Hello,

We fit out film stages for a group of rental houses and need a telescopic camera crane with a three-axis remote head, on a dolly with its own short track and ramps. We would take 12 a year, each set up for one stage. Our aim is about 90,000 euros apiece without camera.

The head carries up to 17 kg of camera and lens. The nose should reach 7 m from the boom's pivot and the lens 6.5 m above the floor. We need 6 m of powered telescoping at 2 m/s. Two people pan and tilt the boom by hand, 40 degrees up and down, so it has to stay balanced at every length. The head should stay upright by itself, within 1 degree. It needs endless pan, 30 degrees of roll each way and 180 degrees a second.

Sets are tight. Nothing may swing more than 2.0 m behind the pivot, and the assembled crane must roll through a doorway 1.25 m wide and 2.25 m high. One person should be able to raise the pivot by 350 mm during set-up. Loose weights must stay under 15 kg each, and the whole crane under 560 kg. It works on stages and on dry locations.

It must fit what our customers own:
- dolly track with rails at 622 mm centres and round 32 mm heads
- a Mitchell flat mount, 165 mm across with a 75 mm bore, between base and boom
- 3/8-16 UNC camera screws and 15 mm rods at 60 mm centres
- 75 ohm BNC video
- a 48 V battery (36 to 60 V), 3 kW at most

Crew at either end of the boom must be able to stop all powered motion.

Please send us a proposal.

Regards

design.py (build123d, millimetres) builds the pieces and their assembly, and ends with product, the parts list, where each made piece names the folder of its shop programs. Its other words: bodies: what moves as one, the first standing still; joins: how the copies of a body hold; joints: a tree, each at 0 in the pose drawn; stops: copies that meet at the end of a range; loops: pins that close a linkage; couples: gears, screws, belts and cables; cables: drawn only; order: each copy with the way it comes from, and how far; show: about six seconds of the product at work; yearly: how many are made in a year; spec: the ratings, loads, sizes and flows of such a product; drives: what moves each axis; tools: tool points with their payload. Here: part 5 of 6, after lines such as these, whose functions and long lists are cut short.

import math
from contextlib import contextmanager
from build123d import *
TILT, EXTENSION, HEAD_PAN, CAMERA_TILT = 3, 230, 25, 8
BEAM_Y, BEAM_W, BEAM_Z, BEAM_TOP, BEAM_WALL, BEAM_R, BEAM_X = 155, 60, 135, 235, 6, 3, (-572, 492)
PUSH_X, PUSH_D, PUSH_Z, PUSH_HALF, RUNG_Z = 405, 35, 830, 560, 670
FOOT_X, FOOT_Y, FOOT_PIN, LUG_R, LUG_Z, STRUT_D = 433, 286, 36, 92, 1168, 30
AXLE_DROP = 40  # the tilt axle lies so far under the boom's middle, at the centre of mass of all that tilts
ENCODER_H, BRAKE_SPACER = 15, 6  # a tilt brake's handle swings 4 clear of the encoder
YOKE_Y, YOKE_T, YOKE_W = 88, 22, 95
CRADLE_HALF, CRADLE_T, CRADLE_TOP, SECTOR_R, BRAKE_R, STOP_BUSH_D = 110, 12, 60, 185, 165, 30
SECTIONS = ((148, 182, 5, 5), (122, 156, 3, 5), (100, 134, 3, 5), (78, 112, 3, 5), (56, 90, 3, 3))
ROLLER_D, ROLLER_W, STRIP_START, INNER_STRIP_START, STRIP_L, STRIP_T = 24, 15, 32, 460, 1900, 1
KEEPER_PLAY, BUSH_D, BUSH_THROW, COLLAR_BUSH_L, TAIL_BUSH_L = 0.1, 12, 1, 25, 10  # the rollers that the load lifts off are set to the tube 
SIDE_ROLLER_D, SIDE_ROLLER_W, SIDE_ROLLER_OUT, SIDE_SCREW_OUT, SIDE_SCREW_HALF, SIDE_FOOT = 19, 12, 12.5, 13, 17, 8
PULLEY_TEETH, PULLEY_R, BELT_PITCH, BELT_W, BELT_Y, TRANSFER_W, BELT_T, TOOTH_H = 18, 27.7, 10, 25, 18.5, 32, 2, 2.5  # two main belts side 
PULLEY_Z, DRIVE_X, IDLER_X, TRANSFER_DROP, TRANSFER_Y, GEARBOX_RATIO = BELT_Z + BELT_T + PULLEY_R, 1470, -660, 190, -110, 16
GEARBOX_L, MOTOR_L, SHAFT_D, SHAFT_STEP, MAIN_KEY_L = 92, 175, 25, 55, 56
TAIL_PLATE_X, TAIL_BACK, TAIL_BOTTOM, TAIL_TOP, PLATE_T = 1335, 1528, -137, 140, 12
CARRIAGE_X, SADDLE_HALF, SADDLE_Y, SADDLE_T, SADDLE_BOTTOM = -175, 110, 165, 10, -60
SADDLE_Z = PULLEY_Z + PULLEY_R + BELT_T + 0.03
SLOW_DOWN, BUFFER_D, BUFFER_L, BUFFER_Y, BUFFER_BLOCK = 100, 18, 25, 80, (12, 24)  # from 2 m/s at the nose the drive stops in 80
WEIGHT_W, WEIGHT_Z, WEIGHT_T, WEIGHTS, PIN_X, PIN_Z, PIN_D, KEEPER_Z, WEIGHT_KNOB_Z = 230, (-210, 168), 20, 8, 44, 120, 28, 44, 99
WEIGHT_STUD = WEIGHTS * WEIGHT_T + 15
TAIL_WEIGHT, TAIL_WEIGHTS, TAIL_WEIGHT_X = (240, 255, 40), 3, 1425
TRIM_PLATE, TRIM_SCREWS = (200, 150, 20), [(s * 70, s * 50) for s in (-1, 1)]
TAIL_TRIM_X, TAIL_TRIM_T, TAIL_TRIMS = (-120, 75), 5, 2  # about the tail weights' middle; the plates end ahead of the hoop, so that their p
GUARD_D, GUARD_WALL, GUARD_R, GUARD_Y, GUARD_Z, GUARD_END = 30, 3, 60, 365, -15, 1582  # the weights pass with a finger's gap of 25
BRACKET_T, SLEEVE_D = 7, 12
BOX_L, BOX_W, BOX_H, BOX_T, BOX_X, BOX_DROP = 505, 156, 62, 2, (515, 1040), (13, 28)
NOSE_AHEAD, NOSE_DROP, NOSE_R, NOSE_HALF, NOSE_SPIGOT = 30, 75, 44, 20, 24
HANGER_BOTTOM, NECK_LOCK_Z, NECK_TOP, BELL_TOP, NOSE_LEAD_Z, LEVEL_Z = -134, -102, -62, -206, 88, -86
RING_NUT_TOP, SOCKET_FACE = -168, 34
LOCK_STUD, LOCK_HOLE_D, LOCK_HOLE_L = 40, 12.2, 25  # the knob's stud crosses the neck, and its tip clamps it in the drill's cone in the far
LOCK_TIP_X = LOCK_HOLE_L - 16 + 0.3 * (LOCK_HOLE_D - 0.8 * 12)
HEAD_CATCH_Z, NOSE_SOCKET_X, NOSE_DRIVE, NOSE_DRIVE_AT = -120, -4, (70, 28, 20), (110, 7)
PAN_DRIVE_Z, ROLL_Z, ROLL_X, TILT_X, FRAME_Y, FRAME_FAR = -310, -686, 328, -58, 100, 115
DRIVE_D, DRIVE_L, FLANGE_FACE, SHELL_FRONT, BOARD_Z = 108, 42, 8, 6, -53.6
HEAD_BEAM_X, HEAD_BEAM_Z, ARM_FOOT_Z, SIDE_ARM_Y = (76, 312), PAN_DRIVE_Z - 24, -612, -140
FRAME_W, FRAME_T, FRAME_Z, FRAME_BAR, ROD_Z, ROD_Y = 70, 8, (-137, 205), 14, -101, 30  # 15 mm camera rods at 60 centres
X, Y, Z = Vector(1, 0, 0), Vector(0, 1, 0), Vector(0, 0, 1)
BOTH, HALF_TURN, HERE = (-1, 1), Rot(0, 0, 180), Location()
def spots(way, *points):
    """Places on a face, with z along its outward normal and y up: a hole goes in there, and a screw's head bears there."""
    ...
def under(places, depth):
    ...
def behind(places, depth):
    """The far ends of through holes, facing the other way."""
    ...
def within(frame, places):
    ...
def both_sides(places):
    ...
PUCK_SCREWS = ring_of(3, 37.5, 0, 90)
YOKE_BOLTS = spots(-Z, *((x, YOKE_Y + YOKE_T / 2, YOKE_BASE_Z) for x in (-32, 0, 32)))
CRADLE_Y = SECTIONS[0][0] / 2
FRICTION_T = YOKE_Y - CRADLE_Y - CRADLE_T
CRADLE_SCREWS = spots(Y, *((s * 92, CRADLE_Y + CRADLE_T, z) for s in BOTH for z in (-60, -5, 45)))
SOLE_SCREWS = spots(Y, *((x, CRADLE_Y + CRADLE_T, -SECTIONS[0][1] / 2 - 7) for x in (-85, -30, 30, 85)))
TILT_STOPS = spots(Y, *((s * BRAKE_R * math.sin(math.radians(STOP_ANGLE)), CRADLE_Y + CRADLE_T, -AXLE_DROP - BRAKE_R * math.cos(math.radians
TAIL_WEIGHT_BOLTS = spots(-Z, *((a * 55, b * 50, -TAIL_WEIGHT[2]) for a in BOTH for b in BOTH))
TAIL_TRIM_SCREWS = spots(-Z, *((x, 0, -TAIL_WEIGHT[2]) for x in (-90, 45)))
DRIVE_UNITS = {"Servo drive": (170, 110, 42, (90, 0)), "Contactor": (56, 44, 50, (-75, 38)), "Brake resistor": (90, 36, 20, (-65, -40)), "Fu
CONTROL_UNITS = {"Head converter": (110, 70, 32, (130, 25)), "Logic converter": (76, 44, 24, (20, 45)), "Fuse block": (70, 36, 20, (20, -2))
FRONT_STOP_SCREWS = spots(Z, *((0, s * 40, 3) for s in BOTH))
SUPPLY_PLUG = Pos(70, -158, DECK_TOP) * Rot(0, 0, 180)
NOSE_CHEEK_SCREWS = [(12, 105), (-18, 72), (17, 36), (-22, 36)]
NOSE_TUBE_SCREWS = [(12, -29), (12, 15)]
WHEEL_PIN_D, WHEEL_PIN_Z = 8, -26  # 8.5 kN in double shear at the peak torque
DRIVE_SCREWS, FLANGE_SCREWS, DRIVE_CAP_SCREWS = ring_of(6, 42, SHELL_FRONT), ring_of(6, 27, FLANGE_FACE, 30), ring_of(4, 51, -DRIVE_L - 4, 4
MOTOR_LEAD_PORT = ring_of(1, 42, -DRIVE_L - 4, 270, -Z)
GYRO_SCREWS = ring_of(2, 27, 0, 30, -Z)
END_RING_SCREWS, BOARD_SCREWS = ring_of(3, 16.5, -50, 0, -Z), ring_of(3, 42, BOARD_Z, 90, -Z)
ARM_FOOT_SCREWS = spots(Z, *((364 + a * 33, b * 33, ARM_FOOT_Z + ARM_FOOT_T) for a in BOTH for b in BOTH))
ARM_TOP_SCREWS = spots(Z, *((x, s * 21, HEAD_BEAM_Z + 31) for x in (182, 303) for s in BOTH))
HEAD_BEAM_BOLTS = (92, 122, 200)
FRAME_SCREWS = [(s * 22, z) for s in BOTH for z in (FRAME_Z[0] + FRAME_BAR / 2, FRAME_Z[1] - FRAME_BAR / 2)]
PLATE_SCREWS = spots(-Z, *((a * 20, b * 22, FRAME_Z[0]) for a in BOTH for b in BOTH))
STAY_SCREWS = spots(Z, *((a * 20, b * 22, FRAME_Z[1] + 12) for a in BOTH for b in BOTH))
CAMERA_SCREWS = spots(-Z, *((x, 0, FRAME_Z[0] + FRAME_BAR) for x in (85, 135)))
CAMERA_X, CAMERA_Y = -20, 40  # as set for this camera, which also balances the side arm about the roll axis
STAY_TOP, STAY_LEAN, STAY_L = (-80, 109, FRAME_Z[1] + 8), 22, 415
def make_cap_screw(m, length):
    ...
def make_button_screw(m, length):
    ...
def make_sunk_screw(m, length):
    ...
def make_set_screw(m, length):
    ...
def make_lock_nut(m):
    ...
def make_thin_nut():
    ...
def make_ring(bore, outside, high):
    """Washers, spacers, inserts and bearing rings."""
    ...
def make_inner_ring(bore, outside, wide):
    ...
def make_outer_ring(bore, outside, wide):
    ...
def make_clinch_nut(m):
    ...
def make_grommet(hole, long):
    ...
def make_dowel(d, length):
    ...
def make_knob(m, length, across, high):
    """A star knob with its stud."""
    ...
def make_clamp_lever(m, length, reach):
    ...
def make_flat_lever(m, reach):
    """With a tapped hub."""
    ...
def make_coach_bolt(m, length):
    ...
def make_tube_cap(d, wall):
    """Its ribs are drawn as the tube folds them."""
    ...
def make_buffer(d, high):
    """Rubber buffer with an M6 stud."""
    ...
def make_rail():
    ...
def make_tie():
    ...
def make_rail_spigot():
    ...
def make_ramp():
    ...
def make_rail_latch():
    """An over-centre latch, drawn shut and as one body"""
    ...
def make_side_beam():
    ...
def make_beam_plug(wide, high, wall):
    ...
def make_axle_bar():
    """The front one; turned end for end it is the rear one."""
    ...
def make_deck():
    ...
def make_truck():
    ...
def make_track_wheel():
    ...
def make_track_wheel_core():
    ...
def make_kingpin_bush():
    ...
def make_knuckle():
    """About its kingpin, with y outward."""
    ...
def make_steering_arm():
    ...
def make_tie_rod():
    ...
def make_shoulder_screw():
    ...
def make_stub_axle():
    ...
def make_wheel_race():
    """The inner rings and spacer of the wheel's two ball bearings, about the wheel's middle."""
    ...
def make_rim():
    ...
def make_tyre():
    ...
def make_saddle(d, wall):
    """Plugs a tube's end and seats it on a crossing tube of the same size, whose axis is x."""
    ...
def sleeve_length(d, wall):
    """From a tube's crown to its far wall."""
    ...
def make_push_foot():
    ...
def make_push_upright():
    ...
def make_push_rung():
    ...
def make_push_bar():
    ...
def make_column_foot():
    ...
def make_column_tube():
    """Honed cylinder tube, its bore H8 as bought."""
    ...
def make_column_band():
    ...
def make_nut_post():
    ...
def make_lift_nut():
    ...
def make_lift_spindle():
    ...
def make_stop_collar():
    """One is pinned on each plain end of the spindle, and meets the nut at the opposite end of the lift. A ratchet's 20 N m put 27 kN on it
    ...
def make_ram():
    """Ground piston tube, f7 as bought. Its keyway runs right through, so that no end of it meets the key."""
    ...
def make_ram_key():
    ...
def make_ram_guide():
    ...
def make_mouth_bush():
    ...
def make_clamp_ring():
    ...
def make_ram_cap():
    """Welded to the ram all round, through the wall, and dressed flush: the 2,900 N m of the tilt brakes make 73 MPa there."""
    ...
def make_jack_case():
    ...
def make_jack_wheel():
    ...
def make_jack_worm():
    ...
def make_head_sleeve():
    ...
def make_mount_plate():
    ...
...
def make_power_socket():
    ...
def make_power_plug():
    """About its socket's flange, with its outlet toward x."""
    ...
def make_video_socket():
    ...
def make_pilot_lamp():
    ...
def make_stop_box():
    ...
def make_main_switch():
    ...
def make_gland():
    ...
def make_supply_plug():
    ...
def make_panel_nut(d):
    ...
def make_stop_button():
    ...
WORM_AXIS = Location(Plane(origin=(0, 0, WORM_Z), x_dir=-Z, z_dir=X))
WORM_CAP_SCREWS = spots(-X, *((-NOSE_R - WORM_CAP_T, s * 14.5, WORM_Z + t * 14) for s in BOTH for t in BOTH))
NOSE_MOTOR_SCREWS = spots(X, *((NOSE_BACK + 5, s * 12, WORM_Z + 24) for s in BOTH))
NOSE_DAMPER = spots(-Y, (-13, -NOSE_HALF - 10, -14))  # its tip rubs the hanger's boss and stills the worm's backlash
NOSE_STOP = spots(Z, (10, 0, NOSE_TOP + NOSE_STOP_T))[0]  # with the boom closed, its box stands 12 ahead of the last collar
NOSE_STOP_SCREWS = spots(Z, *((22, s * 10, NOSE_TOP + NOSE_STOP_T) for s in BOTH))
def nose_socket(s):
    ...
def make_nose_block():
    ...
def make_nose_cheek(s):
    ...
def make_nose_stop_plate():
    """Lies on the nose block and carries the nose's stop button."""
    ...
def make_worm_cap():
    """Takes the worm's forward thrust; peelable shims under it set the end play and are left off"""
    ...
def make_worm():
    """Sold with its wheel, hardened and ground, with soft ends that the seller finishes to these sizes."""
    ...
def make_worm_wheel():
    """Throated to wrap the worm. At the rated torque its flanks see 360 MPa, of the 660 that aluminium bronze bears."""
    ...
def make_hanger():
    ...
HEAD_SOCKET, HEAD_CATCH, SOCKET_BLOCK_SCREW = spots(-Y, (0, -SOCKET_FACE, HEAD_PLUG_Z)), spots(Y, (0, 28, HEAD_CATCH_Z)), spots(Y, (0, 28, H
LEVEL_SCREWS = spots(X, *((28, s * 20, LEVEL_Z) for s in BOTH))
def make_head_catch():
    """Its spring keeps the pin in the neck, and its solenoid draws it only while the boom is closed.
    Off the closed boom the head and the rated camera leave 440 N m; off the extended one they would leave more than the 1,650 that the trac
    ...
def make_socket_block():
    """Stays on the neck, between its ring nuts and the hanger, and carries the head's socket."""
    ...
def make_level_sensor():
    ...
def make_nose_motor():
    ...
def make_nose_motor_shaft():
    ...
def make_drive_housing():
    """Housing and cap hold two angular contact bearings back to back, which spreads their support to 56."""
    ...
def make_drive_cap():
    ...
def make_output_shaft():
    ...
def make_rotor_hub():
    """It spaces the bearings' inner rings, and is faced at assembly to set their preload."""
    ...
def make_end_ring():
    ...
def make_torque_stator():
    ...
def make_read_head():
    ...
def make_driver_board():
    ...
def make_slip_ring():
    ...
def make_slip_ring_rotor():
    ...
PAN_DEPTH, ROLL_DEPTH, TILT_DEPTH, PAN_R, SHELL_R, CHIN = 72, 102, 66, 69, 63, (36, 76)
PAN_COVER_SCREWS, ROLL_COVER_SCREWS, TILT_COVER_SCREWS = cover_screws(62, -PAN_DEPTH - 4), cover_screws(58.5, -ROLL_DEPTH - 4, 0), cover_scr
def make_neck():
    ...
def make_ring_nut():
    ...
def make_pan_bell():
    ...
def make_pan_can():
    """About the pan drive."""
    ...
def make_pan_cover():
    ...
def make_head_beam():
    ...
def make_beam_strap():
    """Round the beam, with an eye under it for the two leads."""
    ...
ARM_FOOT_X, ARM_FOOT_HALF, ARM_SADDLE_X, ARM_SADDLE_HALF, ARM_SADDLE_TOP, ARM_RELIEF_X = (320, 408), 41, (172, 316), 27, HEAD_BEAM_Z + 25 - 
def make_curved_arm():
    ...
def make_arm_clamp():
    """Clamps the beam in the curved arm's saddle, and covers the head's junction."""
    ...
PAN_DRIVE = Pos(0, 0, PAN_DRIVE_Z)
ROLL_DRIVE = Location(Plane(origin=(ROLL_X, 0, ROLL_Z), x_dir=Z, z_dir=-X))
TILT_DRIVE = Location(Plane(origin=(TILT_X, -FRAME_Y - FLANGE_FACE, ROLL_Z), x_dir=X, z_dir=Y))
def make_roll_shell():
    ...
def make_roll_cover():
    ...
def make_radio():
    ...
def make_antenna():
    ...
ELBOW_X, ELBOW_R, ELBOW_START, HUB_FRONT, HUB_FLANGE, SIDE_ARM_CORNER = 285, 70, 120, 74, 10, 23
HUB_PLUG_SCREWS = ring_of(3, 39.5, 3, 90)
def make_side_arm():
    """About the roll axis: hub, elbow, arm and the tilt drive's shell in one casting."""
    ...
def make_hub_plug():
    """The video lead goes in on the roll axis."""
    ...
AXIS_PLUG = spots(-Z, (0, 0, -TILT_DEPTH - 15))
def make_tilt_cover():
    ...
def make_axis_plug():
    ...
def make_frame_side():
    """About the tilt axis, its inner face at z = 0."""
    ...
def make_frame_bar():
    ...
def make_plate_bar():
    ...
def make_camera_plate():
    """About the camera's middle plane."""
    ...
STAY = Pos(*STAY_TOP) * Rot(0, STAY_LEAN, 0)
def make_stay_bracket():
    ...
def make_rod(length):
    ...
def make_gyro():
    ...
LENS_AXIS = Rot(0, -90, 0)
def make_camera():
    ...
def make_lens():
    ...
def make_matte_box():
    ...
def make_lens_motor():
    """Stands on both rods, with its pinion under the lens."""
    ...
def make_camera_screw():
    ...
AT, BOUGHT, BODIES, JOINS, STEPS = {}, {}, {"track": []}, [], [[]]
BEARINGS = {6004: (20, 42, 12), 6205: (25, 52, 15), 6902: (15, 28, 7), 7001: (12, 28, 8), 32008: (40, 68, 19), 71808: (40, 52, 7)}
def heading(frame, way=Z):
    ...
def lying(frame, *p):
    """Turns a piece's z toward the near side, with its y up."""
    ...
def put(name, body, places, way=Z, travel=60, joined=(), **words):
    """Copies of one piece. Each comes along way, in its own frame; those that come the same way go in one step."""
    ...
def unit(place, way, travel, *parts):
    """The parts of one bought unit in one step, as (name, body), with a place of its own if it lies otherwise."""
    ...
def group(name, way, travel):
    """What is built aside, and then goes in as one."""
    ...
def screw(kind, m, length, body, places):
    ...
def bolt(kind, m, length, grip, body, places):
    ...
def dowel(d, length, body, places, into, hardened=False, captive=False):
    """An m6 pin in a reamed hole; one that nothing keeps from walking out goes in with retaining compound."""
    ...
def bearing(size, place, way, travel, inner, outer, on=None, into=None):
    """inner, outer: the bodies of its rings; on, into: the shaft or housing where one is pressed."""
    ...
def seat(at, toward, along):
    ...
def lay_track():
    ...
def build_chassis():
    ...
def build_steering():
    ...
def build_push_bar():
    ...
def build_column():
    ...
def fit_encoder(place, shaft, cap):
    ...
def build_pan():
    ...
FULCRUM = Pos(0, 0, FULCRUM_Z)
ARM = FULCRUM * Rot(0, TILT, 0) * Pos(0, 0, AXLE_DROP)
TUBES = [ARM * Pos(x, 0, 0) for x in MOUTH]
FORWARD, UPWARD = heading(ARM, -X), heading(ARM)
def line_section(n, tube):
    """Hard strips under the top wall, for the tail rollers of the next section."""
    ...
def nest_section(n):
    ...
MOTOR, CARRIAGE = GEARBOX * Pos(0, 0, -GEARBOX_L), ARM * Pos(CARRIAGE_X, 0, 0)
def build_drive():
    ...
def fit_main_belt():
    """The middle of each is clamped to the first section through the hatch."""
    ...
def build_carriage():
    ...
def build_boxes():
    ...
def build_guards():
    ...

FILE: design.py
def fit_cradle():
    put("Cradle sole", "arm", ARM, -Z, 20)
    for k, side in enumerate(both_sides([HERE])):
        axle, face = ARM * side * spots(Y, (0, CRADLE_Y, -AXLE_DROP))[0], FULCRUM * side * AXLE_FACE
        with group(f"cradle side {k + 1}", heading(side, Y), 20):
            plate = put("Cradle plate", "arm", ARM * side)
            put("Tilt axle", "arm", axle, -Z, 40, ("press", plate))
        screw("Sunk", 5, 16, "arm", within(ARM * side, under(CRADLE_SCREWS, 1)))
        screw("Sunk", 6, 25, "arm", within(ARM * side, SOLE_SCREWS))
        for place in within(ARM * side, TILT_STOPS):
            unit(place, Z, 10, ("Stop bush", "arm"), ("Stop bush core", "arm"))
            screw("Cap", 12, 30, "arm", [place * Pos(0, 0, 18)])
        brake, inside = face * Pos(0, -BRAKE_R, 0), YOKE_Y + YOKE_T - CRADLE_Y
        with group(f"yoke side {k + 1}", heading(side, Y), 30):
            plate = put("Yoke plate", "yoke", FULCRUM * side)
            put("Friction washer", "yoke", behind([brake], YOKE_T), travel=10, joined=("glue", plate))
        bearing(6205, face * Pos(0, 0, -15), Z, 18, "arm", "yoke")
        cap = put("Axle cap", "arm", face, travel=10)
        screw("Sunk", 8, 20, "arm", [face * Pos(0, 0, 7)])
        put("Axle cover", "yoke", face, travel=10) if k else fit_encoder(face, "arm", cap)
        screw("Cap", 3, 10, "yoke", within(face * Pos(0, 0, 5), PUCK_SCREWS))
        put("Friction washer", "yoke", behind([brake], inside), travel=10)
        put("Brake bolt", "yoke", behind([brake], inside + FRICTION_T), travel=62)
        put("Brake spacer", "yoke", brake, travel=25)
        put("Tilt brake", "yoke", brake * Pos(0, 0, BRAKE_SPACER), travel=25)


NOSE = TUBES[4] * Pos(-NOSE_AHEAD, 0, -NOSE_DROP)
PLUMB = Pos(NOSE.position)
HEAD = PLUMB * Rot(0, 0, HEAD_PAN)
ROLL = HEAD * Pos(0, 0, ROLL_Z)
CAMERA = ROLL * Pos(TILT_X, 0, 0) * Rot(0, -CAMERA_TILT, 0)
KIT = CAMERA * Pos(CAMERA_X, CAMERA_Y, 0)
TILT_FLANGE = CAMERA * seat((0, -FRAME_Y - FLANGE_FACE, 0), Y, X)


def build_nose():
    worm, wheel = NOSE * WORM_AXIS, PLUMB * seat((0, 0, 0), Y, Z)
    put("Nose drive", "stage 4", TUBES[4] * NOSE_DRIVE_SEAT, X, NOSE_DRIVE_AT[0] + NOSE_DRIVE[0])
    screw("Sunk", 4, 10, "stage 4", within(TUBES[4] * NOSE_DRIVE_SEAT, unit_screws(NOSE_DRIVE[0], z=SECTIONS[4][2])))
    with group("nose", FORWARD, 180):
        put("Nose block", "stage 4", NOSE)
        with group("worm", FORWARD, 95):
            put("Worm", "worm", worm)
            bearing(7001, worm * Pos(0, 0, -NOSE_R), -Z, 12, "worm", "stage 4", on="Worm-1")
            bearing(7001, worm * Pos(0, 0, NOSE_R - 8), Z, 12, "worm", "stage 4", on="Worm-1")
        put("Worm cap", "stage 4", NOSE, -X, 10)
        screw("Button", 4, 12, "stage 4", within(NOSE, WORM_CAP_SCREWS))
        unit(worm, Z, 35, ("Nose motor", "stage 4"), ("Nose motor shaft", "worm"))
        screw("Cap", 3, 10, "stage 4", within(NOSE, NOSE_MOTOR_SCREWS))
        with group("hanger", heading(NOSE, -Z), 30):
            hanger = put("Hanger", "hanger", PLUMB)
            put("Worm wheel", "hanger", wheel, X, 65)
            dowel(WHEEL_PIN_D, 35, "hanger", [lying(PLUMB, 0, 17.5, WHEEL_PIN_Z)], hanger, captive=True)
            dowel(15, 55, "hanger", [lying(PLUMB, 0, 27.5, 0)], hanger, captive=True)
            put("Level sensor", "hanger", PLUMB, X, 10)
            screw("Cap", 3, 8, "hanger", within(PLUMB, under(LEVEL_SCREWS, -4)))
        for s, name in zip(BOTH, ("Near nose cheek", "Far nose cheek")):
            axle = PLUMB * spots(Y * s, (0, s * NOSE_HALF, 0))[0]
            put("Shim", "hanger", axle * Pos(0, 0, -1), travel=12)
            bearing(6902, axle, Z, 12, "hanger", "stage 4", on="Dowel 15x55-1")
            put(name, "stage 4", NOSE, Y * s, 12)
            heads = within(NOSE, spots(Y * s, *((x, s * (NOSE_HALF + 10), z) for x, z in NOSE_CHEEK_SCREWS)))
            screw("Sunk", 5, 20, "stage 4", heads[:2])
            screw("Sunk", 5, 18, "stage 4", heads[2:])
            put("Nose socket", "stage 4", within(NOSE, nose_socket(s)), travel=12)
        put("Nose damper", "stage 4", within(NOSE, under(NOSE_DAMPER, -5)), travel=14)
    screw("Button", 5, 10, "stage 4", within(TUBES[4], sides(4, NOSE_TUBE_SCREWS)))
    put("Nose stop plate", "stage 4", NOSE)
    screw("Sunk", 5, 12, "stage 4", within(NOSE, NOSE_STOP_SCREWS))
    stop_box = NOSE * NOSE_STOP
    unit(stop_box, Z, 10, ("Stop box", "stage 4"), ("Stop box button", "stage 4", stop_box * Pos(0, 0, 44)))
    screw("Button", 4, 8, "stage 4", within(stop_box, FRONT_STOP_SCREWS))


def fit_direct_drive(name, case, fixed, output, moving, depth):
    """case and output: the frames of the two halves, on the bodies fixed and moving."""
    with group(name + " drive", heading(case, -Z), depth + 12):
        housing = put("Drive housing", fixed, case)
        bearing(71808, case * Pos(0, 0, -9), Z, 12, moving, fixed)
        put("Torque stator", fixed, case, -Z, 32, ("glue", housing))
        shaft = put("Output shaft", moving, output, travel=46)
        with group(name + " rotor", heading(case, -Z), 38):
            put("Magnet ring", moving, output * Pos(0, 0, -33), -Z, 26, ("glue", put("Rotor hub", moving, output)))
        JOINS.append([f"Rotor hub-{len(AT['Rotor hub'])}", shaft, "glue"])
        with group(name + " drive cap", heading(case, -Z), 12):
            cap = put("Drive cap", fixed, case)
            put("Motor lead grommet", fixed, within(case, MOTOR_LEAD_PORT), travel=10, joined=("press", cap))
        screw("Cap", 3, 10, fixed, within(case, DRIVE_CAP_SCREWS))
        bearing(71808, case * Pos(0, 0, -44), -Z, 12, moving, fixed)
        ring = put("End ring", moving, output, -Z, 10)
        screw("Sunk", 3, 12, moving, within(output, END_RING_SCREWS))
        put("Encoder ring", moving, output * Pos(0, 0, -50), -Z, 10, ("glue", ring))
        put("Read head", fixed, case, -Z, 10, ("glue", cap))
        if name == "pan":
            JOINS.append([unit(output, Z, 90, ("Slip ring", moving), ("Slip ring rotor", fixed, case))[0], shaft, "glue"])
        else:
            put("Shaft grommet", moving, within(output, spots(-Z, (0, 0, -50))), travel=10, joined=("press", ring))
        put("Board spacer", fixed, within(case, under(BOARD_SCREWS, 7.6)), travel=10)
        put("Driver board", fixed, case * Pos(0, 0, BOARD_Z + 1.6) * Rot(180, 0, 0), travel=30)
        screw("Button", 3, 12, fixed, within(case, BOARD_SCREWS))
    screw("Sunk", 4, 12, fixed, within(case, DRIVE_SCREWS))


def fit_cover(name, body, drive, screws):
    cover = put(name, body, drive, -Z, 12)
    screw("Button", 3, 10, body, within(drive, screws))
    return cover


def clamp_screws(length, places):
    """On washers, in a balancing slide's slots."""
    put("Washer M5", "camera", places, travel=5)
    screw("Cap", 5, length, "camera", under(places, -1))


def build_head():
    pan, flange, roll, tilt, beam = HEAD * PAN_DRIVE, PLUMB * PAN_DRIVE, HEAD * ROLL_DRIVE, HEAD * TILT_DRIVE, HEAD * Pos(0, 0, HEAD_BEAM_Z)
    put("Pan can", "head", pan)
    fit_direct_drive("pan", pan, "head", flange, "hanger", PAN_DEPTH)
    fit_cover("Pan cover", "head", pan, PAN_COVER_SCREWS)
    put("Neck", "hanger", PLUMB, travel=10)
    screw("Cap", 5, 12, "hanger", within(flange, under(FLANGE_SCREWS, -6)))
    put("Pan bell", "hanger", PLUMB, travel=235)
    for z in (BELL_TOP, RING_NUT_TOP - 18, RING_NUT_TOP - 9):
        put("Ring nut", "hanger", PLUMB * Pos(0, 0, z), travel=NECK_TOP - z + 2)
    put("Socket block", "hanger", PLUMB, travel=NECK_TOP - RING_NUT_TOP + 2)
    screw("Set", 6, 12, "hanger", within(PLUMB, SOCKET_BLOCK_SCREW))
    put("Power socket", "hanger", within(PLUMB, HEAD_SOCKET), travel=16)
    tube = put("Head beam", "head", beam, X, 75)
    put("Head beam plug", "head", beam * seat((HEAD_BEAM_X[1], 0, 0), X, Y), travel=15, joined=("press", tube))
    put("Beam strap", "head", beam, joined=("tie", tube), in_place="wound")
    bolt("Button", 6, 50, 42, "head", within(beam, spots(-Y, *((x, -21, 0) for x in HEAD_BEAM_BOLTS[:2]))))
    put("Curved arm", "head", HEAD, -Z, 55)
    bolt("Button", 6, 65, 2 * ARM_SADDLE_HALF, "head", within(beam, spots(-Y, (HEAD_BEAM_BOLTS[2], -ARM_SADDLE_HALF, 0))))
    put("Arm clamp", "head", HEAD, travel=10)
    screw("Button", 5, 20, "head", within(HEAD, ARM_TOP_SCREWS))
    with group("roll housing", -Z, 20):
        put("Roll shell", "head", HEAD)
        fit_direct_drive("roll", roll, "head", roll, "roll", ROLL_DEPTH)
        with group("roll cover", heading(roll, -Z), 12):
            cover = put("Roll cover", "head", roll)
            put("Radio", "head", roll, travel=12, joined=("glue", cover))
            put("Antenna", "head", roll * spots(-Z, (-34, 0, -ROLL_DEPTH - 13))[0], travel=10, joined=("press", cover))  # screwed on a bulkhead socket
        screw("Button", 3, 10, "head", within(roll, ROLL_COVER_SCREWS))
        put("Side arm", "roll", ROLL, -X, 10)
        screw("Sunk", 5, 16, "roll", within(roll, under(FLANGE_SCREWS, -HUB_FLANGE)))
        put("Hub plug", "roll", roll * Pos(0, 0, HUB_FRONT), travel=10)
        screw("Button", 3, 10, "roll", within(roll * Pos(0, 0, HUB_FRONT), HUB_PLUG_SCREWS))
        fit_direct_drive("tilt", tilt, "roll", TILT_FLANGE, "camera", TILT_DEPTH)
        put("Axis plug", "roll", within(tilt, AXIS_PLUG), travel=10, joined=("glue", fit_cover("Tilt cover", "roll", tilt, TILT_COVER_SCREWS)))
        near, far = lying(CAMERA, 0, FRAME_T - FRAME_Y, 0), lying(CAMERA * HALF_TURN, 0, FRAME_T - FRAME_FAR, 0)
        put("Frame side", "camera", near, -Z, 10)
        screw("Sunk", 5, 14, "camera", within(TILT_FLANGE, under(FLANGE_SCREWS, -FRAME_T)))
        put("Frame bar", "camera", CAMERA, Y, 10)
        put("Plate bar", "camera", CAMERA, Y, 10)
        with group("gyro side", heading(far), 10):
            put("Frame side", "camera", far)
            put("Gyro", "camera", far * Pos(0, 0, FRAME_T), travel=10)
            screw("Sunk", 5, 16, "camera", within(far, GYRO_SCREWS))
        heads = within([near, far], spots(Z, *((x, z, FRAME_T) for x, z in FRAME_SCREWS)))
        screw("Sunk", 5, 20, "camera", heads[1::2])
        clamp_screws(20, heads[::2])
        put("Camera plate", "camera", CAMERA * Pos(0, CAMERA_Y, 0), -X, 280)
        clamp_screws(25, within(CAMERA * Pos(0, CAMERA_Y, 0), PLATE_SCREWS))
        put("Stay bracket", "camera", CAMERA, Z, 10)
        screw("Cap", 5, 20, "camera", within(CAMERA, STAY_SCREWS))
    screw("Sunk", 5, 25, "head", within(HEAD, ARM_FOOT_SCREWS))


def load_crane():
    for k in range(TAIL_WEIGHTS):
        weight = ARM * Pos(TAIL_WEIGHT_X, 0, TAIL_BOTTOM - 3 - k * TAIL_WEIGHT[2])
        put("Tail weight", "arm", weight, -Z, 20)
    screw("Cap", 10, TAIL_WEIGHTS * TAIL_WEIGHT[2] + 10, "arm", within(weight, TAIL_WEIGHT_BOLTS))
    for k in range(TAIL_TRIMS):
        put("Tail trim plate", "arm", weight * Pos(0, 0, -k * TAIL_TRIM_T), -Z, 20)
    screw("Cap", 10, TAIL_TRIMS * TAIL_TRIM_T + 20, "arm", within(weight, under(TAIL_TRIM_SCREWS, -TAIL_TRIMS * TAIL_TRIM_T)))
    trim = CARRIAGE * Pos(0, 0, SADDLE_Z + SADDLE_T)
    put("Trim plate", "carriage", trim)
    screw("Cap", 10, TRIM_PLATE[2] + SADDLE_T, "carriage", within(trim, spots(Z, *((x, y, TRIM_PLATE[2]) for x, y in TRIM_SCREWS))))
    for k in range(WEIGHTS):
        put("Weight", "carriage", within(CARRIAGE, both_sides([Pos(0, SADDLE_Y + k * WEIGHT_T, 0)])), Y, (WEIGHTS - k) * WEIGHT_T + 2)
    screw("Cap", 10, WEIGHTS * WEIGHT_T + SADDLE_T, "carriage", within(CARRIAGE, both_sides(spots(Y, (0, SADDLE_Y + WEIGHTS * WEIGHT_T, KEEPER_Z)))))
    bars = within(CARRIAGE, both_sides(spots(Y, (0, SADDLE_Y + WEIGHTS * WEIGHT_T, WEIGHT_KNOB_Z))))
    put("Weight bar", "carriage", bars, travel=10)
    put("Weight knob", "carriage", under(bars, -6), travel=WEIGHT_STUD + 2)


lay_track()
with group("dolly", Z, 80):
    build_chassis()
    build_steering()
    build_push_bar()
    build_column()
build_pan()
with group("arm", Z, 60):
    line_section(0, put("Fixed section", "arm", TUBES[0]))
    for stage in range(1, 5):
        nest_section(stage)
    fit_cradle()
    build_drive()
    fit_main_belt()
    build_carriage()
    build_boxes()
    load_crane()
    build_guards()
screw("Cap", 8, 40, "yoke", both_sides(YOKE_BOLTS))
build_nose()
with group("head", -Z, 100):
    build_head()
put("Head lock", "hanger", within(PLUMB, spots(-X, (LOCK_TIP_X - LOCK_STUD, 0, NECK_LOCK_Z))), travel=LOCK_STUD + 2)
put("Head catch", "hanger", within(PLUMB, HEAD_CATCH), travel=20)
HEAD_PLUG = PLUMB * HEAD_SOCKET[0] * Rot(0, 0, 70)
put("Power plug", "hanger", HEAD_PLUG, travel=16)
unit(KIT, -X, 480, ("Camera", "camera"), ("Lens", "camera"), ("Matte box", "camera"), ("Lens motor", "camera", KIT * Pos(-105, 0, 0)), *(("Camera rod", "camera", KIT * Pos(165, s * ROD_Y, ROD_Z) * LENS_AXIS) for s in BOTH))
put("Camera screw", "camera", within(KIT, CAMERA_SCREWS), travel=21)
put("Stay rod", "camera", CAMERA * STAY * Pos(0, 0, 20 - STAY_L), travel=STAY_L)
screw("Set", 4, 10, "camera", within(CAMERA, spots(Y, (STAY_TOP[0] - 1, STAY_TOP[1] + 17.5, FRAME_Z[1] + 6))))
put("Supply plug", "dolly", SUPPLY_PLUG, Z, 20, ("rests", "Deck-1"))


def placed(name, piece):
    return [place * piece for place in AT[name]]


if __name__ == "__main__":
    assembly = Compound(children=[
        *placed("Rail", make_rail()),  # Rail
        *placed("Rail spigot", make_rail_spigot()),  # Rail spigot
        *placed("Tie", make_tie()),  # Tie
        *placed("Ramp", make_ramp()),  # Ramp
        *placed("Rail latch", make_rail_latch()),  # Rail latch
        *placed("Axle bar", make_axle_bar()),  # Axle bar
        *placed("Side beam", make_side_beam()),  # Side beam
        *placed("Beam plug", make_beam_plug(BEAM_W, BEAM_TOP - BEAM_Z, BEAM_WALL)),  # Beam plug
        *placed("Deck", make_deck()),  # Deck
        *placed("Strut foot", make_strut_foot()),  # Strut foot
        *placed("Truck", make_truck()),  # Truck
        *placed("Wheel brake", make_knob(12, 55, 40, 30)),  # Wheel brake
        *placed("Track wheel core", make_track_wheel_core()),  # Track wheel core
        *placed("Track wheel", make_track_wheel()),  # Track wheel
        *placed("Kingpin bush", make_kingpin_bush()),  # Kingpin bush
        *placed("Washer M8", make_ring(8.4, 16, 1.6)),  # Washer M8
        *placed("Knuckle", make_knuckle()),  # Knuckle
        *placed("Steering arm", make_steering_arm()),  # Steering arm
        *placed("Steering lock", make_knob(8, 30, 40, 30)),  # Steering lock
        *placed("Stub axle", make_stub_axle()),  # Stub axle
        *placed("Wheel bearings", make_wheel_race()),  # Wheel bearings
        *placed("Rim", make_rim()),  # Rim
        *placed("Tyre", make_tyre()),  # Tyre
        *placed("Hub washer", make_ring(8.4, 30, 3)),  # Hub washer
        *placed("Tie rod", make_tie_rod()),  # Tie rod
        *placed("Shoulder screw", make_shoulder_screw()),  # Shoulder screw
        *placed("Push foot", make_push_foot()),  # Push foot
        *placed("Push upright", make_push_upright()),  # Push upright
        *placed("Push rung", make_push_rung()),  # Push rung
        *placed("Push saddle", make_saddle(PUSH_D, 2)),  # Push saddle
        *placed("Push sleeve", make_ring(8.4, SLEEVE_D, sleeve_length(PUSH_D, 2))),  # Push sleeve
        *placed("Push bar", make_push_bar()),  # Push bar
        *placed("Push bar knob", make_knob(8, 55, 45, 32)),  # Push bar knob
        *placed("Push bar cap", make_tube_cap(PUSH_D, 2)),  # Push bar cap
        *placed("Column foot", make_column_foot()),  # Column foot
        *placed("Nut post", make_nut_post()),  # Nut post
        *placed("Lift nut", make_lift_nut()),  # Lift nut
        *placed("Lift spindle", make_lift_spindle()),  # Lift spindle
        *placed("Stop collar", make_stop_collar()),  # Stop collar
        *placed("Column tube", make_column_tube()),  # Column tube
        *placed("Column band", make_column_band()),  # Column band
        *placed("Ram", make_ram()),  # Ram
        *placed("Ram cap", make_ram_cap()),  # Ram cap
        *placed("Ram key", make_ram_key()),  # Ram key
        *placed("Clamp ring", make_clamp_ring()),  # Clamp ring
        *placed("Mouth bush", make_mouth_bush()),  # Mouth bush
        *placed("Ram guide", make_ram_guide()),  # Ram guide
        *placed("Ram lock", make_knob(8, 30, 36, 26)),  # Ram lock
        *placed("Jack case", make_jack_case()),  # Jack case
        *placed("Jack wheel", make_jack_wheel()),  # Jack wheel
        *placed("Jack worm", make_jack_worm()),  # Jack worm
        *placed("Shaft washer", make_ring(6.4, 24, 2)),  # Shaft washer

        *placed("Head sleeve", make_head_sleeve()),  # Head sleeve
        *placed("Strut lug", make_strut_lug()),  # Strut lug
        *placed("Strut tube", make_strut_tube()),  # Strut tube
        *placed("Strut end", make_strut_end()),  # Strut end
        *placed("Strut strap", make_ring(STRUT_D, STRUT_D + 7, 25)),  # Strut strap
        *placed("Rod end", make_rod_end()),  # Rod end
        *placed("Jam nut", make_thin_nut()),  # Jam nut
        *placed("Left-hand strut end", make_strut_end()),  # Left-hand strut end
        *placed("Left-hand rod end", make_rod_end()),  # Left-hand rod end
        *placed("Left-hand jam nut", make_thin_nut()),  # Left-hand jam nut
        *placed("Mount plate", make_mount_plate()),  # Mount plate
        *placed("Pan post", make_pan_post()),  # Pan post
        *placed("Castle nut", make_castle_nut()),  # Castle nut
        *placed("Pan collar", make_pan_collar()),  # Pan collar
        *placed("Pan brake", make_clamp_lever(8, 80, 80)),  # Pan brake
        *placed("Pan housing", make_pan_housing()),  # Pan housing
        *placed("Pan spacer", make_pan_spacer()),  # Pan spacer
        *placed("Pan cap", make_end_cap(46, 13)),  # Pan cap
        *placed("Yoke base", make_yoke_base()),  # Yoke base
        *placed("Encoder", make_encoder_case()),  # Encoder
        *placed("Encoder magnet", make_encoder_magnet()),  # Encoder magnet
        *placed("Fixed section", make_section(0)),  # Fixed section
        *placed("Running strip", make_running_strip()),  # Running strip
        *placed("Section 1", make_section(1)),  # Section 1
        *placed("Sheave carrier", make_sheave_carrier()),  # Sheave carrier
        *placed("Sheave", make_sheave()),  # Sheave
        *placed("Tail block 1", make_tail_block(1)),  # Tail block 1
        *placed("Guide roller", make_roller(8, ROLLER_D, ROLLER_W)),  # Guide roller
        *placed("Short eccentric bush", make_eccentric_bush(TAIL_BUSH_L)),  # Short eccentric bush
        *placed("Side block", make_side_block()),  # Side block
        *placed("Side roller", make_roller(6, SIDE_ROLLER_D, SIDE_ROLLER_W)),  # Side roller
        *placed("First rope anchor", make_rope_anchor(0)),  # First rope anchor
        *placed("Turnbuckle", make_turnbuckle()),  # Turnbuckle
        *placed("Collar 1", make_collar(0)),  # Collar 1
        *placed("Long eccentric bush", make_eccentric_bush(COLLAR_BUSH_L)),  # Long eccentric bush
        *placed("Skid plate", make_skid_plate()),  # Skid plate
        *placed("Cable clip", make_cable_clip()),  # Cable clip
        *placed("Section 2", make_section(2)),  # Section 2
        *placed("Tail block 2", make_tail_block(2)),  # Tail block 2
        *placed("Rope hitch", make_rope_hitch()),  # Rope hitch
        *placed("Rope anchor", make_rope_anchor(1)),  # Rope anchor
        *placed("Collar 2", make_collar(1)),  # Collar 2
        *placed("Section 3", make_section(3)),  # Section 3
        *placed("Tail block 3", make_tail_block(3)),  # Tail block 3
        *placed("Collar 3", make_collar(2)),  # Collar 3
        *placed("Section 4", make_section(4)),  # Section 4
        *placed("Tail block 4", make_tail_block(4)),  # Tail block 4
        *placed("Collar 4", make_collar(3)),  # Collar 4
        *placed("Nose cable clip", make_cable_clip()),  # Nose cable clip
        *placed("Cradle sole", make_cradle_sole()),  # Cradle sole
        *placed("Cradle plate", make_cradle_plate()),  # Cradle plate
        *placed("Tilt axle", make_tilt_axle()),  # Tilt axle
        *placed("Stop bush", make_stop_bush()),  # Stop bush
        *placed("Stop bush core", make_ring(12.2, 18, 18)),  # Stop bush core
        *placed("Yoke plate", make_yoke_plate()),  # Yoke plate
        *placed("Friction washer", make_ring(17.5, 34, FRICTION_T)),  # Friction washer
        *placed("Axle cap", make_end_cap(32, 7)),  # Axle cap
        *placed("Brake bolt", make_coach_bolt(12, 60)),  # Brake bolt
        *placed("Brake spacer", make_ring(13, 24, BRAKE_SPACER)),  # Brake spacer
        *placed("Tilt brake", make_flat_lever(12, 180)),  # Tilt brake
        *placed("Axle cover", make_axle_cover()),  # Axle cover
        *placed("Near tail plate", make_tail_plate(-1)),  # Near tail plate
        *placed("Tail wall", make_tail_wall()),  # Tail wall
        *placed("Buffer", make_buffer(BUFFER_D, BUFFER_L)),  # Buffer
        *placed("Tail floor", make_tail_floor()),  # Tail floor
        *placed("Gearbox case", make_gearbox_case()),  # Gearbox case
        *placed("Gearbox output", make_gearbox_output()),  # Gearbox output
        *placed("Gearbox input", make_gearbox_input()),  # Gearbox input
        *placed("Drive shaft", make_drive_shaft()),  # Drive shaft
        *placed("Main key", make_key(SHAFT_D / 2 - 4, 8, 7, MAIN_KEY_L)),  # Main key
        *placed("Main pulley", make_pulley(SHAFT_D, 8, BELT_W, BELT_Y)),  # Main pulley
        *placed("Long spacer", make_long_spacer()),  # Long spacer
        *placed("Far tail plate", make_tail_plate(1)),  # Far tail plate
        *placed("Bearing cap", make_bearing_cap()),  # Bearing cap
        *placed("Short spacer", make_ring(20.1, 25, -TRANSFER_Y - 18 - TAIL_FACE)),  # Short spacer
        *placed("Key", make_key(6.5, 6, 6, 28)),  # Key
        *placed("Pulley", make_pulley(20, 6, TRANSFER_W)),  # Pulley
        *placed("Transfer belt", make_belt(TRANSFER_DROP, TRANSFER_W)),  # Transfer belt
        *placed("Motor stator", make_motor_stator()),  # Motor stator
        *placed("Motor rotor", make_motor_rotor()),  # Motor rotor
        *placed("Idler axle", make_idler_axle()),  # Idler axle
        *placed("Idler bearings", make_idler_race()),  # Idler bearings
        *placed("Idler", make_idler()),  # Idler
        *placed("Idler block", make_idler_block()),  # Idler block
        *placed("Idler guard", make_idler_guard()),  # Idler guard
        *placed("Limit switch", make_limit_switch()),  # Limit switch
        *placed("Main belt", make_main_belt()),  # Main belt
        *placed("Belt clamp", make_belt_clamp()),  # Belt clamp
        *placed("Stop pad", make_stop_pad()),  # Stop pad
        *placed("Hatch", make_hatch()),  # Hatch
        *placed("Pulley guard", make_pulley_guard()),  # Pulley guard
        *placed("Carriage rail", make_carriage_rail()),  # Carriage rail
        *placed("Buffer block", make_buffer_block()),  # Buffer block
        *placed("Carriage cheek", make_carriage_cheek()),  # Carriage cheek
        *placed("Cam follower", make_cam_follower()),  # Cam follower
        *placed("Carriage saddle", make_carriage_saddle()),  # Carriage saddle
        *placed("Weight pin", make_weight_pin()),  # Weight pin
        *placed("Belt end clamp", make_belt_end_clamp()),  # Belt end clamp
        *placed("Belt cover", make_belt_cover()),  # Belt cover
        *placed("Tail back", make_tail_back()),  # Tail back
        *placed("Stop button", make_stop_button()),  # Stop button
        *placed("Stop button nut", make_panel_nut(22)),  # Stop button nut
        *placed("Tail lid", make_tail_lid()),  # Tail lid
        *placed("Control chassis", make_chassis(False)),  # Control chassis
        *placed("Socket", make_socket()),  # Socket
        *placed("Socket nut", make_panel_nut(16)),  # Socket nut
        *placed("Power socket", make_power_socket()),  # Power socket
        *placed("Power socket nut", make_panel_nut(20)),  # Power socket nut
        *placed("Power plug", make_power_plug()),  # Power plug
        *placed("Video socket", make_video_socket()),  # Video socket
        *placed("Video socket nut", make_panel_nut(12)),  # Video socket nut
        *placed("Pilot lamp", make_pilot_lamp()),  # Pilot lamp
        *placed("Stop box", make_stop_box()),  # Stop box
        *placed("Stop box button", make_stop_button()),  # Stop box button
        *placed("Main switch", make_main_switch()),  # Main switch
        *placed("Standoff", make_ring(3, 4.2, 8)),  # Standoff
        *placed("Control board", make_control_board()),  # Control board
        *placed("Head converter", make_box_unit(*CONTROL_UNITS["Head converter"][:3])),  # Head converter
        *placed("Logic converter", make_box_unit(*CONTROL_UNITS["Logic converter"][:3])),  # Logic converter
        *placed("Fuse block", make_box_unit(*CONTROL_UNITS["Fuse block"][:3])),  # Fuse block
        *placed("Box post", make_box_post()),  # Box post
        *placed("Control box spacer", make_ring(5.3, 10, BOX_DROP[0])),  # Control box spacer
        *placed("Box cover", make_box_cover()),  # Box cover
        *placed("Drive chassis", make_chassis(True)),  # Drive chassis
        *placed("Gland", make_gland()),  # Gland
        *placed("Gland nut", make_panel_nut(16)),  # Gland nut
        *placed("Servo drive", make_box_unit(*DRIVE_UNITS["Servo drive"][:3])),  # Servo drive
        *placed("Contactor", make_box_unit(*DRIVE_UNITS["Contactor"][:3])),  # Contactor
        *placed("Brake resistor", make_box_unit(*DRIVE_UNITS["Brake resistor"][:3])),  # Brake resistor
        *placed("Fuse holder", make_box_unit(*DRIVE_UNITS["Fuse holder"][:3])),  # Fuse holder
        *placed("Drive box spacer", make_ring(5.3, 10, BOX_DROP[1])),  # Drive box spacer
        *placed("Tail weight", make_tail_weight()),  # Tail weight
        *placed("Tail trim plate", make_tail_trim_plate()),  # Tail trim plate
        *placed("Trim plate", make_trim_plate()),  # Trim plate
        *placed("Weight", make_weight()),  # Weight
        *placed("Weight bar", make_weight_bar()),  # Weight bar
        *placed("Weight knob", make_knob(10, WEIGHT_STUD, 50, 30)),  # Weight knob
        *placed("Cross bar", make_cross_bar()),  # Cross bar
        *placed("Guard saddle", make_saddle(GUARD_D, GUARD_WALL)),  # Guard saddle
        *placed("Tail handle", make_tail_handle()),  # Tail handle
        *placed("Guard sleeve", make_ring(8.4, SLEEVE_D, sleeve_length(GUARD_D, GUARD_WALL))),  # Guard sleeve
        *placed("Far rear hoop", make_rear_hoop(1)),  # Far rear hoop
        *placed("Near rear hoop", make_rear_hoop(-1)),  # Near rear hoop
        *placed("Hoop foot", make_hoop_foot()),  # Hoop foot
        *placed("Rail bracket", make_rail_bracket()),  # Rail bracket
        *placed("Near lower rail", make_lower_rail(-1)),  # Near lower rail
        *placed("Rail cap", make_tube_cap(GUARD_D, GUARD_WALL)),  # Rail cap
        *placed("Far lower rail", make_lower_rail(1)),  # Far lower rail
        *placed("Front hoop", make_front_hoop()),  # Front hoop
        *placed("Guard knob", make_knob(8, 55, 32, 24)),  # Guard knob
        *placed("Upper rail", make_upper_rail()),  # Upper rail
        *placed("Top rail", make_top_rail()),  # Top rail
        *placed("Rail plug", make_rail_plug()),  # Rail plug
        *placed("Nose drive", make_box_unit(*NOSE_DRIVE)),  # Nose drive
        *placed("Nose block", make_nose_block()),  # Nose block
        *placed("Nose stop plate", make_nose_stop_plate()),  # Nose stop plate
        *placed("Worm", make_worm()),  # Worm
        *placed("Worm cap", make_worm_cap()),  # Worm cap
        *placed("Nose motor", make_nose_motor()),  # Nose motor
        *placed("Nose motor shaft", make_nose_motor_shaft()),  # Nose motor shaft
        *placed("Hanger", make_hanger()),  # Hanger
        *placed("Worm wheel", make_worm_wheel()),  # Worm wheel
        *placed("Level sensor", make_level_sensor()),  # Level sensor
        *placed("Shim", make_ring(15.1, 19, 1)),  # Shim
        *placed("Near nose cheek", make_nose_cheek(-1)),  # Near nose cheek
        *placed("Nose socket", make_socket(12)),  # Nose socket
        *placed("Far nose cheek", make_nose_cheek(1)),  # Far nose cheek
        *placed("Nose damper", make_knob(6, 16, 26, 18)),  # Nose damper
        *placed("Pan can", make_pan_can()),  # Pan can
        *placed("Drive housing", make_drive_housing()),  # Drive housing
        *placed("Torque stator", make_torque_stator()),  # Torque stator
        *placed("Output shaft", make_output_shaft()),  # Output shaft
        *placed("Rotor hub", make_rotor_hub()),  # Rotor hub
        *placed("Magnet ring", make_ring(56, 71, 20)),  # Magnet ring
        *placed("Drive cap", make_drive_cap()),  # Drive cap
        *placed("Motor lead grommet", make_grommet(9, 7)),  # Motor lead grommet
        *placed("End ring", make_end_ring()),  # End ring
        *placed("Encoder ring", make_ring(44, 54, 3.5)),  # Encoder ring
        *placed("Read head", make_read_head()),  # Read head
        *placed("Slip ring", make_slip_ring()),  # Slip ring
        *placed("Slip ring rotor", make_slip_ring_rotor()),  # Slip ring rotor
        *placed("Board spacer", make_ring(3.2, 6, 6)),  # Board spacer
        *placed("Driver board", make_driver_board()),  # Driver board
        *placed("Pan cover", make_pan_cover()),  # Pan cover
        *placed("Neck", make_neck()),  # Neck
        *placed("Pan bell", make_pan_bell()),  # Pan bell
        *placed("Ring nut", make_ring_nut()),  # Ring nut
        *placed("Socket block", make_socket_block()),  # Socket block
        *placed("Head beam", make_head_beam()),  # Head beam
        *placed("Head beam plug", make_beam_plug(30, 50, 3)),  # Head beam plug
        *placed("Beam strap", make_beam_strap()),  # Beam strap
        *placed("Curved arm", make_curved_arm()),  # Curved arm
        *placed("Arm clamp", make_arm_clamp()),  # Arm clamp
        *placed("Roll shell", make_roll_shell()),  # Roll shell
        *placed("Shaft grommet", make_grommet(24, 6)),  # Shaft grommet
        *placed("Roll cover", make_roll_cover()),  # Roll cover
        *placed("Radio", make_radio()),  # Radio
        *placed("Antenna", make_antenna()),  # Antenna
        *placed("Side arm", make_side_arm()),  # Side arm
        *placed("Hub plug", make_hub_plug()),  # Hub plug
        *placed("Tilt cover", make_tilt_cover()),  # Tilt cover
        *placed("Axis plug", make_axis_plug()),  # Axis plug
        *placed("Frame side", make_frame_side()),  # Frame side
        *placed("Frame bar", make_frame_bar()),  # Frame bar
        *placed("Plate bar", make_plate_bar()),  # Plate bar
        *placed("Gyro", make_gyro()),  # Gyro
        *placed("Washer M5", make_ring(5.3, 10, 1)),  # Washer M5
        *placed("Camera plate", make_camera_plate()),  # Camera plate
        *placed("Stay bracket", make_stay_bracket()),  # Stay bracket
        *placed("Head lock", make_knob(12, LOCK_STUD, 62, 48)),  # Head lock
        *placed("Head catch", make_head_catch()),  # Head catch
        *placed("Camera", make_camera()),  # Camera
        *placed("Lens", make_lens()),  # Lens
        *placed("Matte box", make_matte_box()),  # Matte box
        *placed("Lens motor", make_lens_motor()),  # Lens motor
        *placed("Camera rod", make_rod(400)),  # Camera rod
        *placed("Camera screw", make_camera_screw()),  # Camera screw
        *placed("Stay rod", make_rod(STAY_L)),  # Stay rod
        *placed("Supply plug", make_supply_plug()),  # Supply plug
        *placed("Button screw M6x45", make_button_screw(6, 45)),  # Button screw M6x45
        *placed("Button screw M4x6", make_button_screw(4, 6)),  # Button screw M4x6
        *placed("Cap screw M12x25", make_cap_screw(12, 25)),  # Cap screw M12x25
        *placed("Sunk screw M6x20", make_sunk_screw(6, 20)),  # Sunk screw M6x20
        *placed("Sunk screw M10x65", make_sunk_screw(10, 65)),  # Sunk screw M10x65
        *placed("Cap screw M10x70", make_cap_screw(10, 70)),  # Cap screw M10x70
        *placed("Cap screw M12x80", make_cap_screw(12, 80)),  # Cap screw M12x80
        *placed("Lock nut M12", make_lock_nut(12)),  # Lock nut M12
        *placed("Dowel 16x80", make_dowel(16, 80)),  # Dowel 16x80
        *placed("Cap screw M6x20", make_cap_screw(6, 20)),  # Cap screw M6x20
        *placed("Cap screw M8x20", make_cap_screw(8, 20)),  # Cap screw M8x20
        *placed("Cap screw M10x80", make_cap_screw(10, 80)),  # Cap screw M10x80
        *placed("Button screw M6x10", make_button_screw(6, 10)),  # Button screw M6x10
        *placed("Button screw M8x55", make_button_screw(8, 55)),  # Button screw M8x55
        *placed("Cap screw M10x30", make_cap_screw(10, 30)),  # Cap screw M10x30
        *placed("Button screw M6x16", make_button_screw(6, 16)),  # Button screw M6x16
        *placed("Button screw M6x6", make_button_screw(6, 6)),  # Button screw M6x6
        *placed("Button screw M6x25", make_button_screw(6, 25)),  # Button screw M6x25
        *placed("Sunk screw M5x10", make_sunk_screw(5, 10)),  # Sunk screw M5x10
        *placed("Button screw M6x12", make_button_screw(6, 12)),  # Button screw M6x12
        *placed("Cap screw M8x45", make_cap_screw(8, 45)),  # Cap screw M8x45
        *placed("Cap screw M6x16", make_cap_screw(6, 16)),  # Cap screw M6x16
        *placed("Cap screw M10x35", make_cap_screw(10, 35)),  # Cap screw M10x35
        *placed("Dowel 10x20", make_dowel(10, 20)),  # Dowel 10x20
        *placed("Sunk screw M8x100", make_sunk_screw(8, 100)),  # Sunk screw M8x100
        *placed("Bearing 32008 inner", make_inner_ring(*BEARINGS[32008])),  # Bearing 32008 inner
        *placed("Bearing 32008 outer", make_outer_ring(*BEARINGS[32008])),  # Bearing 32008 outer
        *placed("Sunk screw M8x30", make_sunk_screw(8, 30)),  # Sunk screw M8x30
        *placed("Dowel 12x45", make_dowel(12, 45)),  # Dowel 12x45
        *placed("Cap screw M3x10", make_cap_screw(3, 10)),  # Cap screw M3x10
        *placed("Clinch nut M5", make_clinch_nut(5)),  # Clinch nut M5
        *placed("Sunk screw M4x10", make_sunk_screw(4, 10)),  # Sunk screw M4x10
        *placed("Sunk screw M5x12", make_sunk_screw(5, 12)),  # Sunk screw M5x12
        *placed("Dowel 8x120", make_dowel(8, 120)),  # Dowel 8x120
        *placed("Set screw M4x10", make_set_screw(4, 10)),  # Set screw M4x10
        *placed("Dowel 6x24", make_dowel(6, 24)),  # Dowel 6x24
        *placed("Cap screw M5x16", make_cap_screw(5, 16)),  # Cap screw M5x16
        *placed("Sunk screw M4x12", make_sunk_screw(4, 12)),  # Sunk screw M4x12
        *placed("Dowel 8x160", make_dowel(8, 160)),  # Dowel 8x160
        *placed("Button screw M4x10", make_button_screw(4, 10)),  # Button screw M4x10
        *placed("Button screw M5x12", make_button_screw(5, 12)),  # Button screw M5x12
        *placed("Cap screw M5x14", make_cap_screw(5, 14)),  # Cap screw M5x14
        *placed("Clinch nut M4", make_clinch_nut(4)),  # Clinch nut M4
        *placed("Dowel 8x100", make_dowel(8, 100)),  # Dowel 8x100
        *placed("Dowel 8x135", make_dowel(8, 135)),  # Dowel 8x135
        *placed("Dowel 8x75", make_dowel(8, 75)),  # Dowel 8x75
        *placed("Dowel 8x110", make_dowel(8, 110)),  # Dowel 8x110
        *placed("Dowel 8x55", make_dowel(8, 55)),  # Dowel 8x55
        *placed("Dowel 8x90", make_dowel(8, 90)),  # Dowel 8x90
        *placed("Sunk screw M5x16", make_sunk_screw(5, 16)),  # Sunk screw M5x16
        *placed("Sunk screw M6x25", make_sunk_screw(6, 25)),  # Sunk screw M6x25
        *placed("Cap screw M12x30", make_cap_screw(12, 30)),  # Cap screw M12x30
        *placed("Bearing 6205 inner", make_inner_ring(*BEARINGS[6205])),  # Bearing 6205 inner
        *placed("Bearing 6205 outer", make_outer_ring(*BEARINGS[6205])),  # Bearing 6205 outer
        *placed("Sunk screw M8x20", make_sunk_screw(8, 20)),  # Sunk screw M8x20
        *placed("Bearing 6004 inner", make_inner_ring(*BEARINGS[6004])),  # Bearing 6004 inner
        *placed("Bearing 6004 outer", make_outer_ring(*BEARINGS[6004])),  # Bearing 6004 outer
        *placed("Cap screw M5x20", make_cap_screw(5, 20)),  # Cap screw M5x20
        *placed("Cap screw M8x12", make_cap_screw(8, 12)),  # Cap screw M8x12
        *placed("Button screw M5x45", make_button_screw(5, 45)),  # Button screw M5x45
        *placed("Cap screw M6x30", make_cap_screw(6, 30)),  # Cap screw M6x30
        *placed("Cap screw M3x8", make_cap_screw(3, 8)),  # Cap screw M3x8
        *placed("Cap screw M8x25", make_cap_screw(8, 25)),  # Cap screw M8x25
        *placed("Sunk screw M5x20", make_sunk_screw(5, 20)),  # Sunk screw M5x20
        *placed("Button screw M4x12", make_button_screw(4, 12)),  # Button screw M4x12
        *placed("Button screw M3x6", make_button_screw(3, 6)),  # Button screw M3x6
        *placed("Cap screw M5x35", make_cap_screw(5, 35)),  # Cap screw M5x35
        *placed("Cap screw M10x130", make_cap_screw(10, 130)),  # Cap screw M10x130
        *placed("Cap screw M10x170", make_cap_screw(10, 170)),  # Cap screw M10x170
        *placed("Button screw M8x70", make_button_screw(8, 70)),  # Button screw M8x70
        *placed("Lock nut M8", make_lock_nut(8)),  # Lock nut M8
        *placed("Button screw M8x40", make_button_screw(8, 40)),  # Button screw M8x40
        *placed("Cap screw M5x12", make_cap_screw(5, 12)),  # Cap screw M5x12
        *placed("Button screw M8x25", make_button_screw(8, 25)),  # Button screw M8x25
        *placed("Cap screw M8x40", make_cap_screw(8, 40)),  # Cap screw M8x40
        *placed("Bearing 7001 inner", make_inner_ring(*BEARINGS[7001])),  # Bearing 7001 inner
        *placed("Bearing 7001 outer", make_outer_ring(*BEARINGS[7001])),  # Bearing 7001 outer
        *placed("Dowel 8x35", make_dowel(8, 35)),  # Dowel 8x35
        *placed("Dowel 15x55", make_dowel(15, 55)),  # Dowel 15x55
        *placed("Bearing 6902 inner", make_inner_ring(*BEARINGS[6902])),  # Bearing 6902 inner
        *placed("Bearing 6902 outer", make_outer_ring(*BEARINGS[6902])),  # Bearing 6902 outer
        *placed("Sunk screw M5x18", make_sunk_screw(5, 18)),  # Sunk screw M5x18
        *placed("Button screw M5x10", make_button_screw(5, 10)),  # Button screw M5x10
        *placed("Bearing 71808 inner", make_inner_ring(*BEARINGS[71808])),  # Bearing 71808 inner
        *placed("Bearing 71808 outer", make_outer_ring(*BEARINGS[71808])),  # Bearing 71808 outer
        *placed("Sunk screw M3x12", make_sunk_screw(3, 12)),  # Sunk screw M3x12
        *placed("Button screw M3x12", make_button_screw(3, 12)),  # Button screw M3x12
        *placed("Button screw M3x10", make_button_screw(3, 10)),  # Button screw M3x10
        *placed("Button screw M6x50", make_button_screw(6, 50)),  # Button screw M6x50
        *placed("Lock nut M6", make_lock_nut(6)),  # Lock nut M6
        *placed("Button screw M6x65", make_button_screw(6, 65)),  # Button screw M6x65
        *placed("Sunk screw M5x14", make_sunk_screw(5, 14)),  # Sunk screw M5x14
        *placed("Cap screw M5x25", make_cap_screw(5, 25)),  # Cap screw M5x25
        *placed("Sunk screw M5x25", make_sunk_screw(5, 25)),  # Sunk screw M5x25
        *placed("Dowel 10x35", make_dowel(10, 35)),  # Dowel 10x35
        *placed("Button screw M4x25", make_button_screw(4, 25)),  # Button screw M4x25
        *placed("Button screw M4x8", make_button_screw(4, 8)),  # Button screw M4x8
        *placed("Button screw M5x20", make_button_screw(5, 20)),  # Button screw M5x20
        *placed("Set screw M6x12", make_set_screw(6, 12)),  # Set screw M6x12
    ])


# ---------------------------------------------------------------- pieces
ALUMINIUM, TUBE, SHEET, STEEL = "aluminium 6061-T6", "aluminium 6063-T6", "aluminium 5052-H32", "mild steel S235"
ANODISED, BLACK, SATIN, CARBON, GRAPHITE = "#141414 anodised", "#141414 paint", "#1c1c1d paint", "#2b2b29 plastic", "#2b2b29 paint"
PITCH = {3: 0.5, 4: 0.7, 5: 0.8, 6: 1, 8: 1.25, 10: 1.5, 12: 1.75}
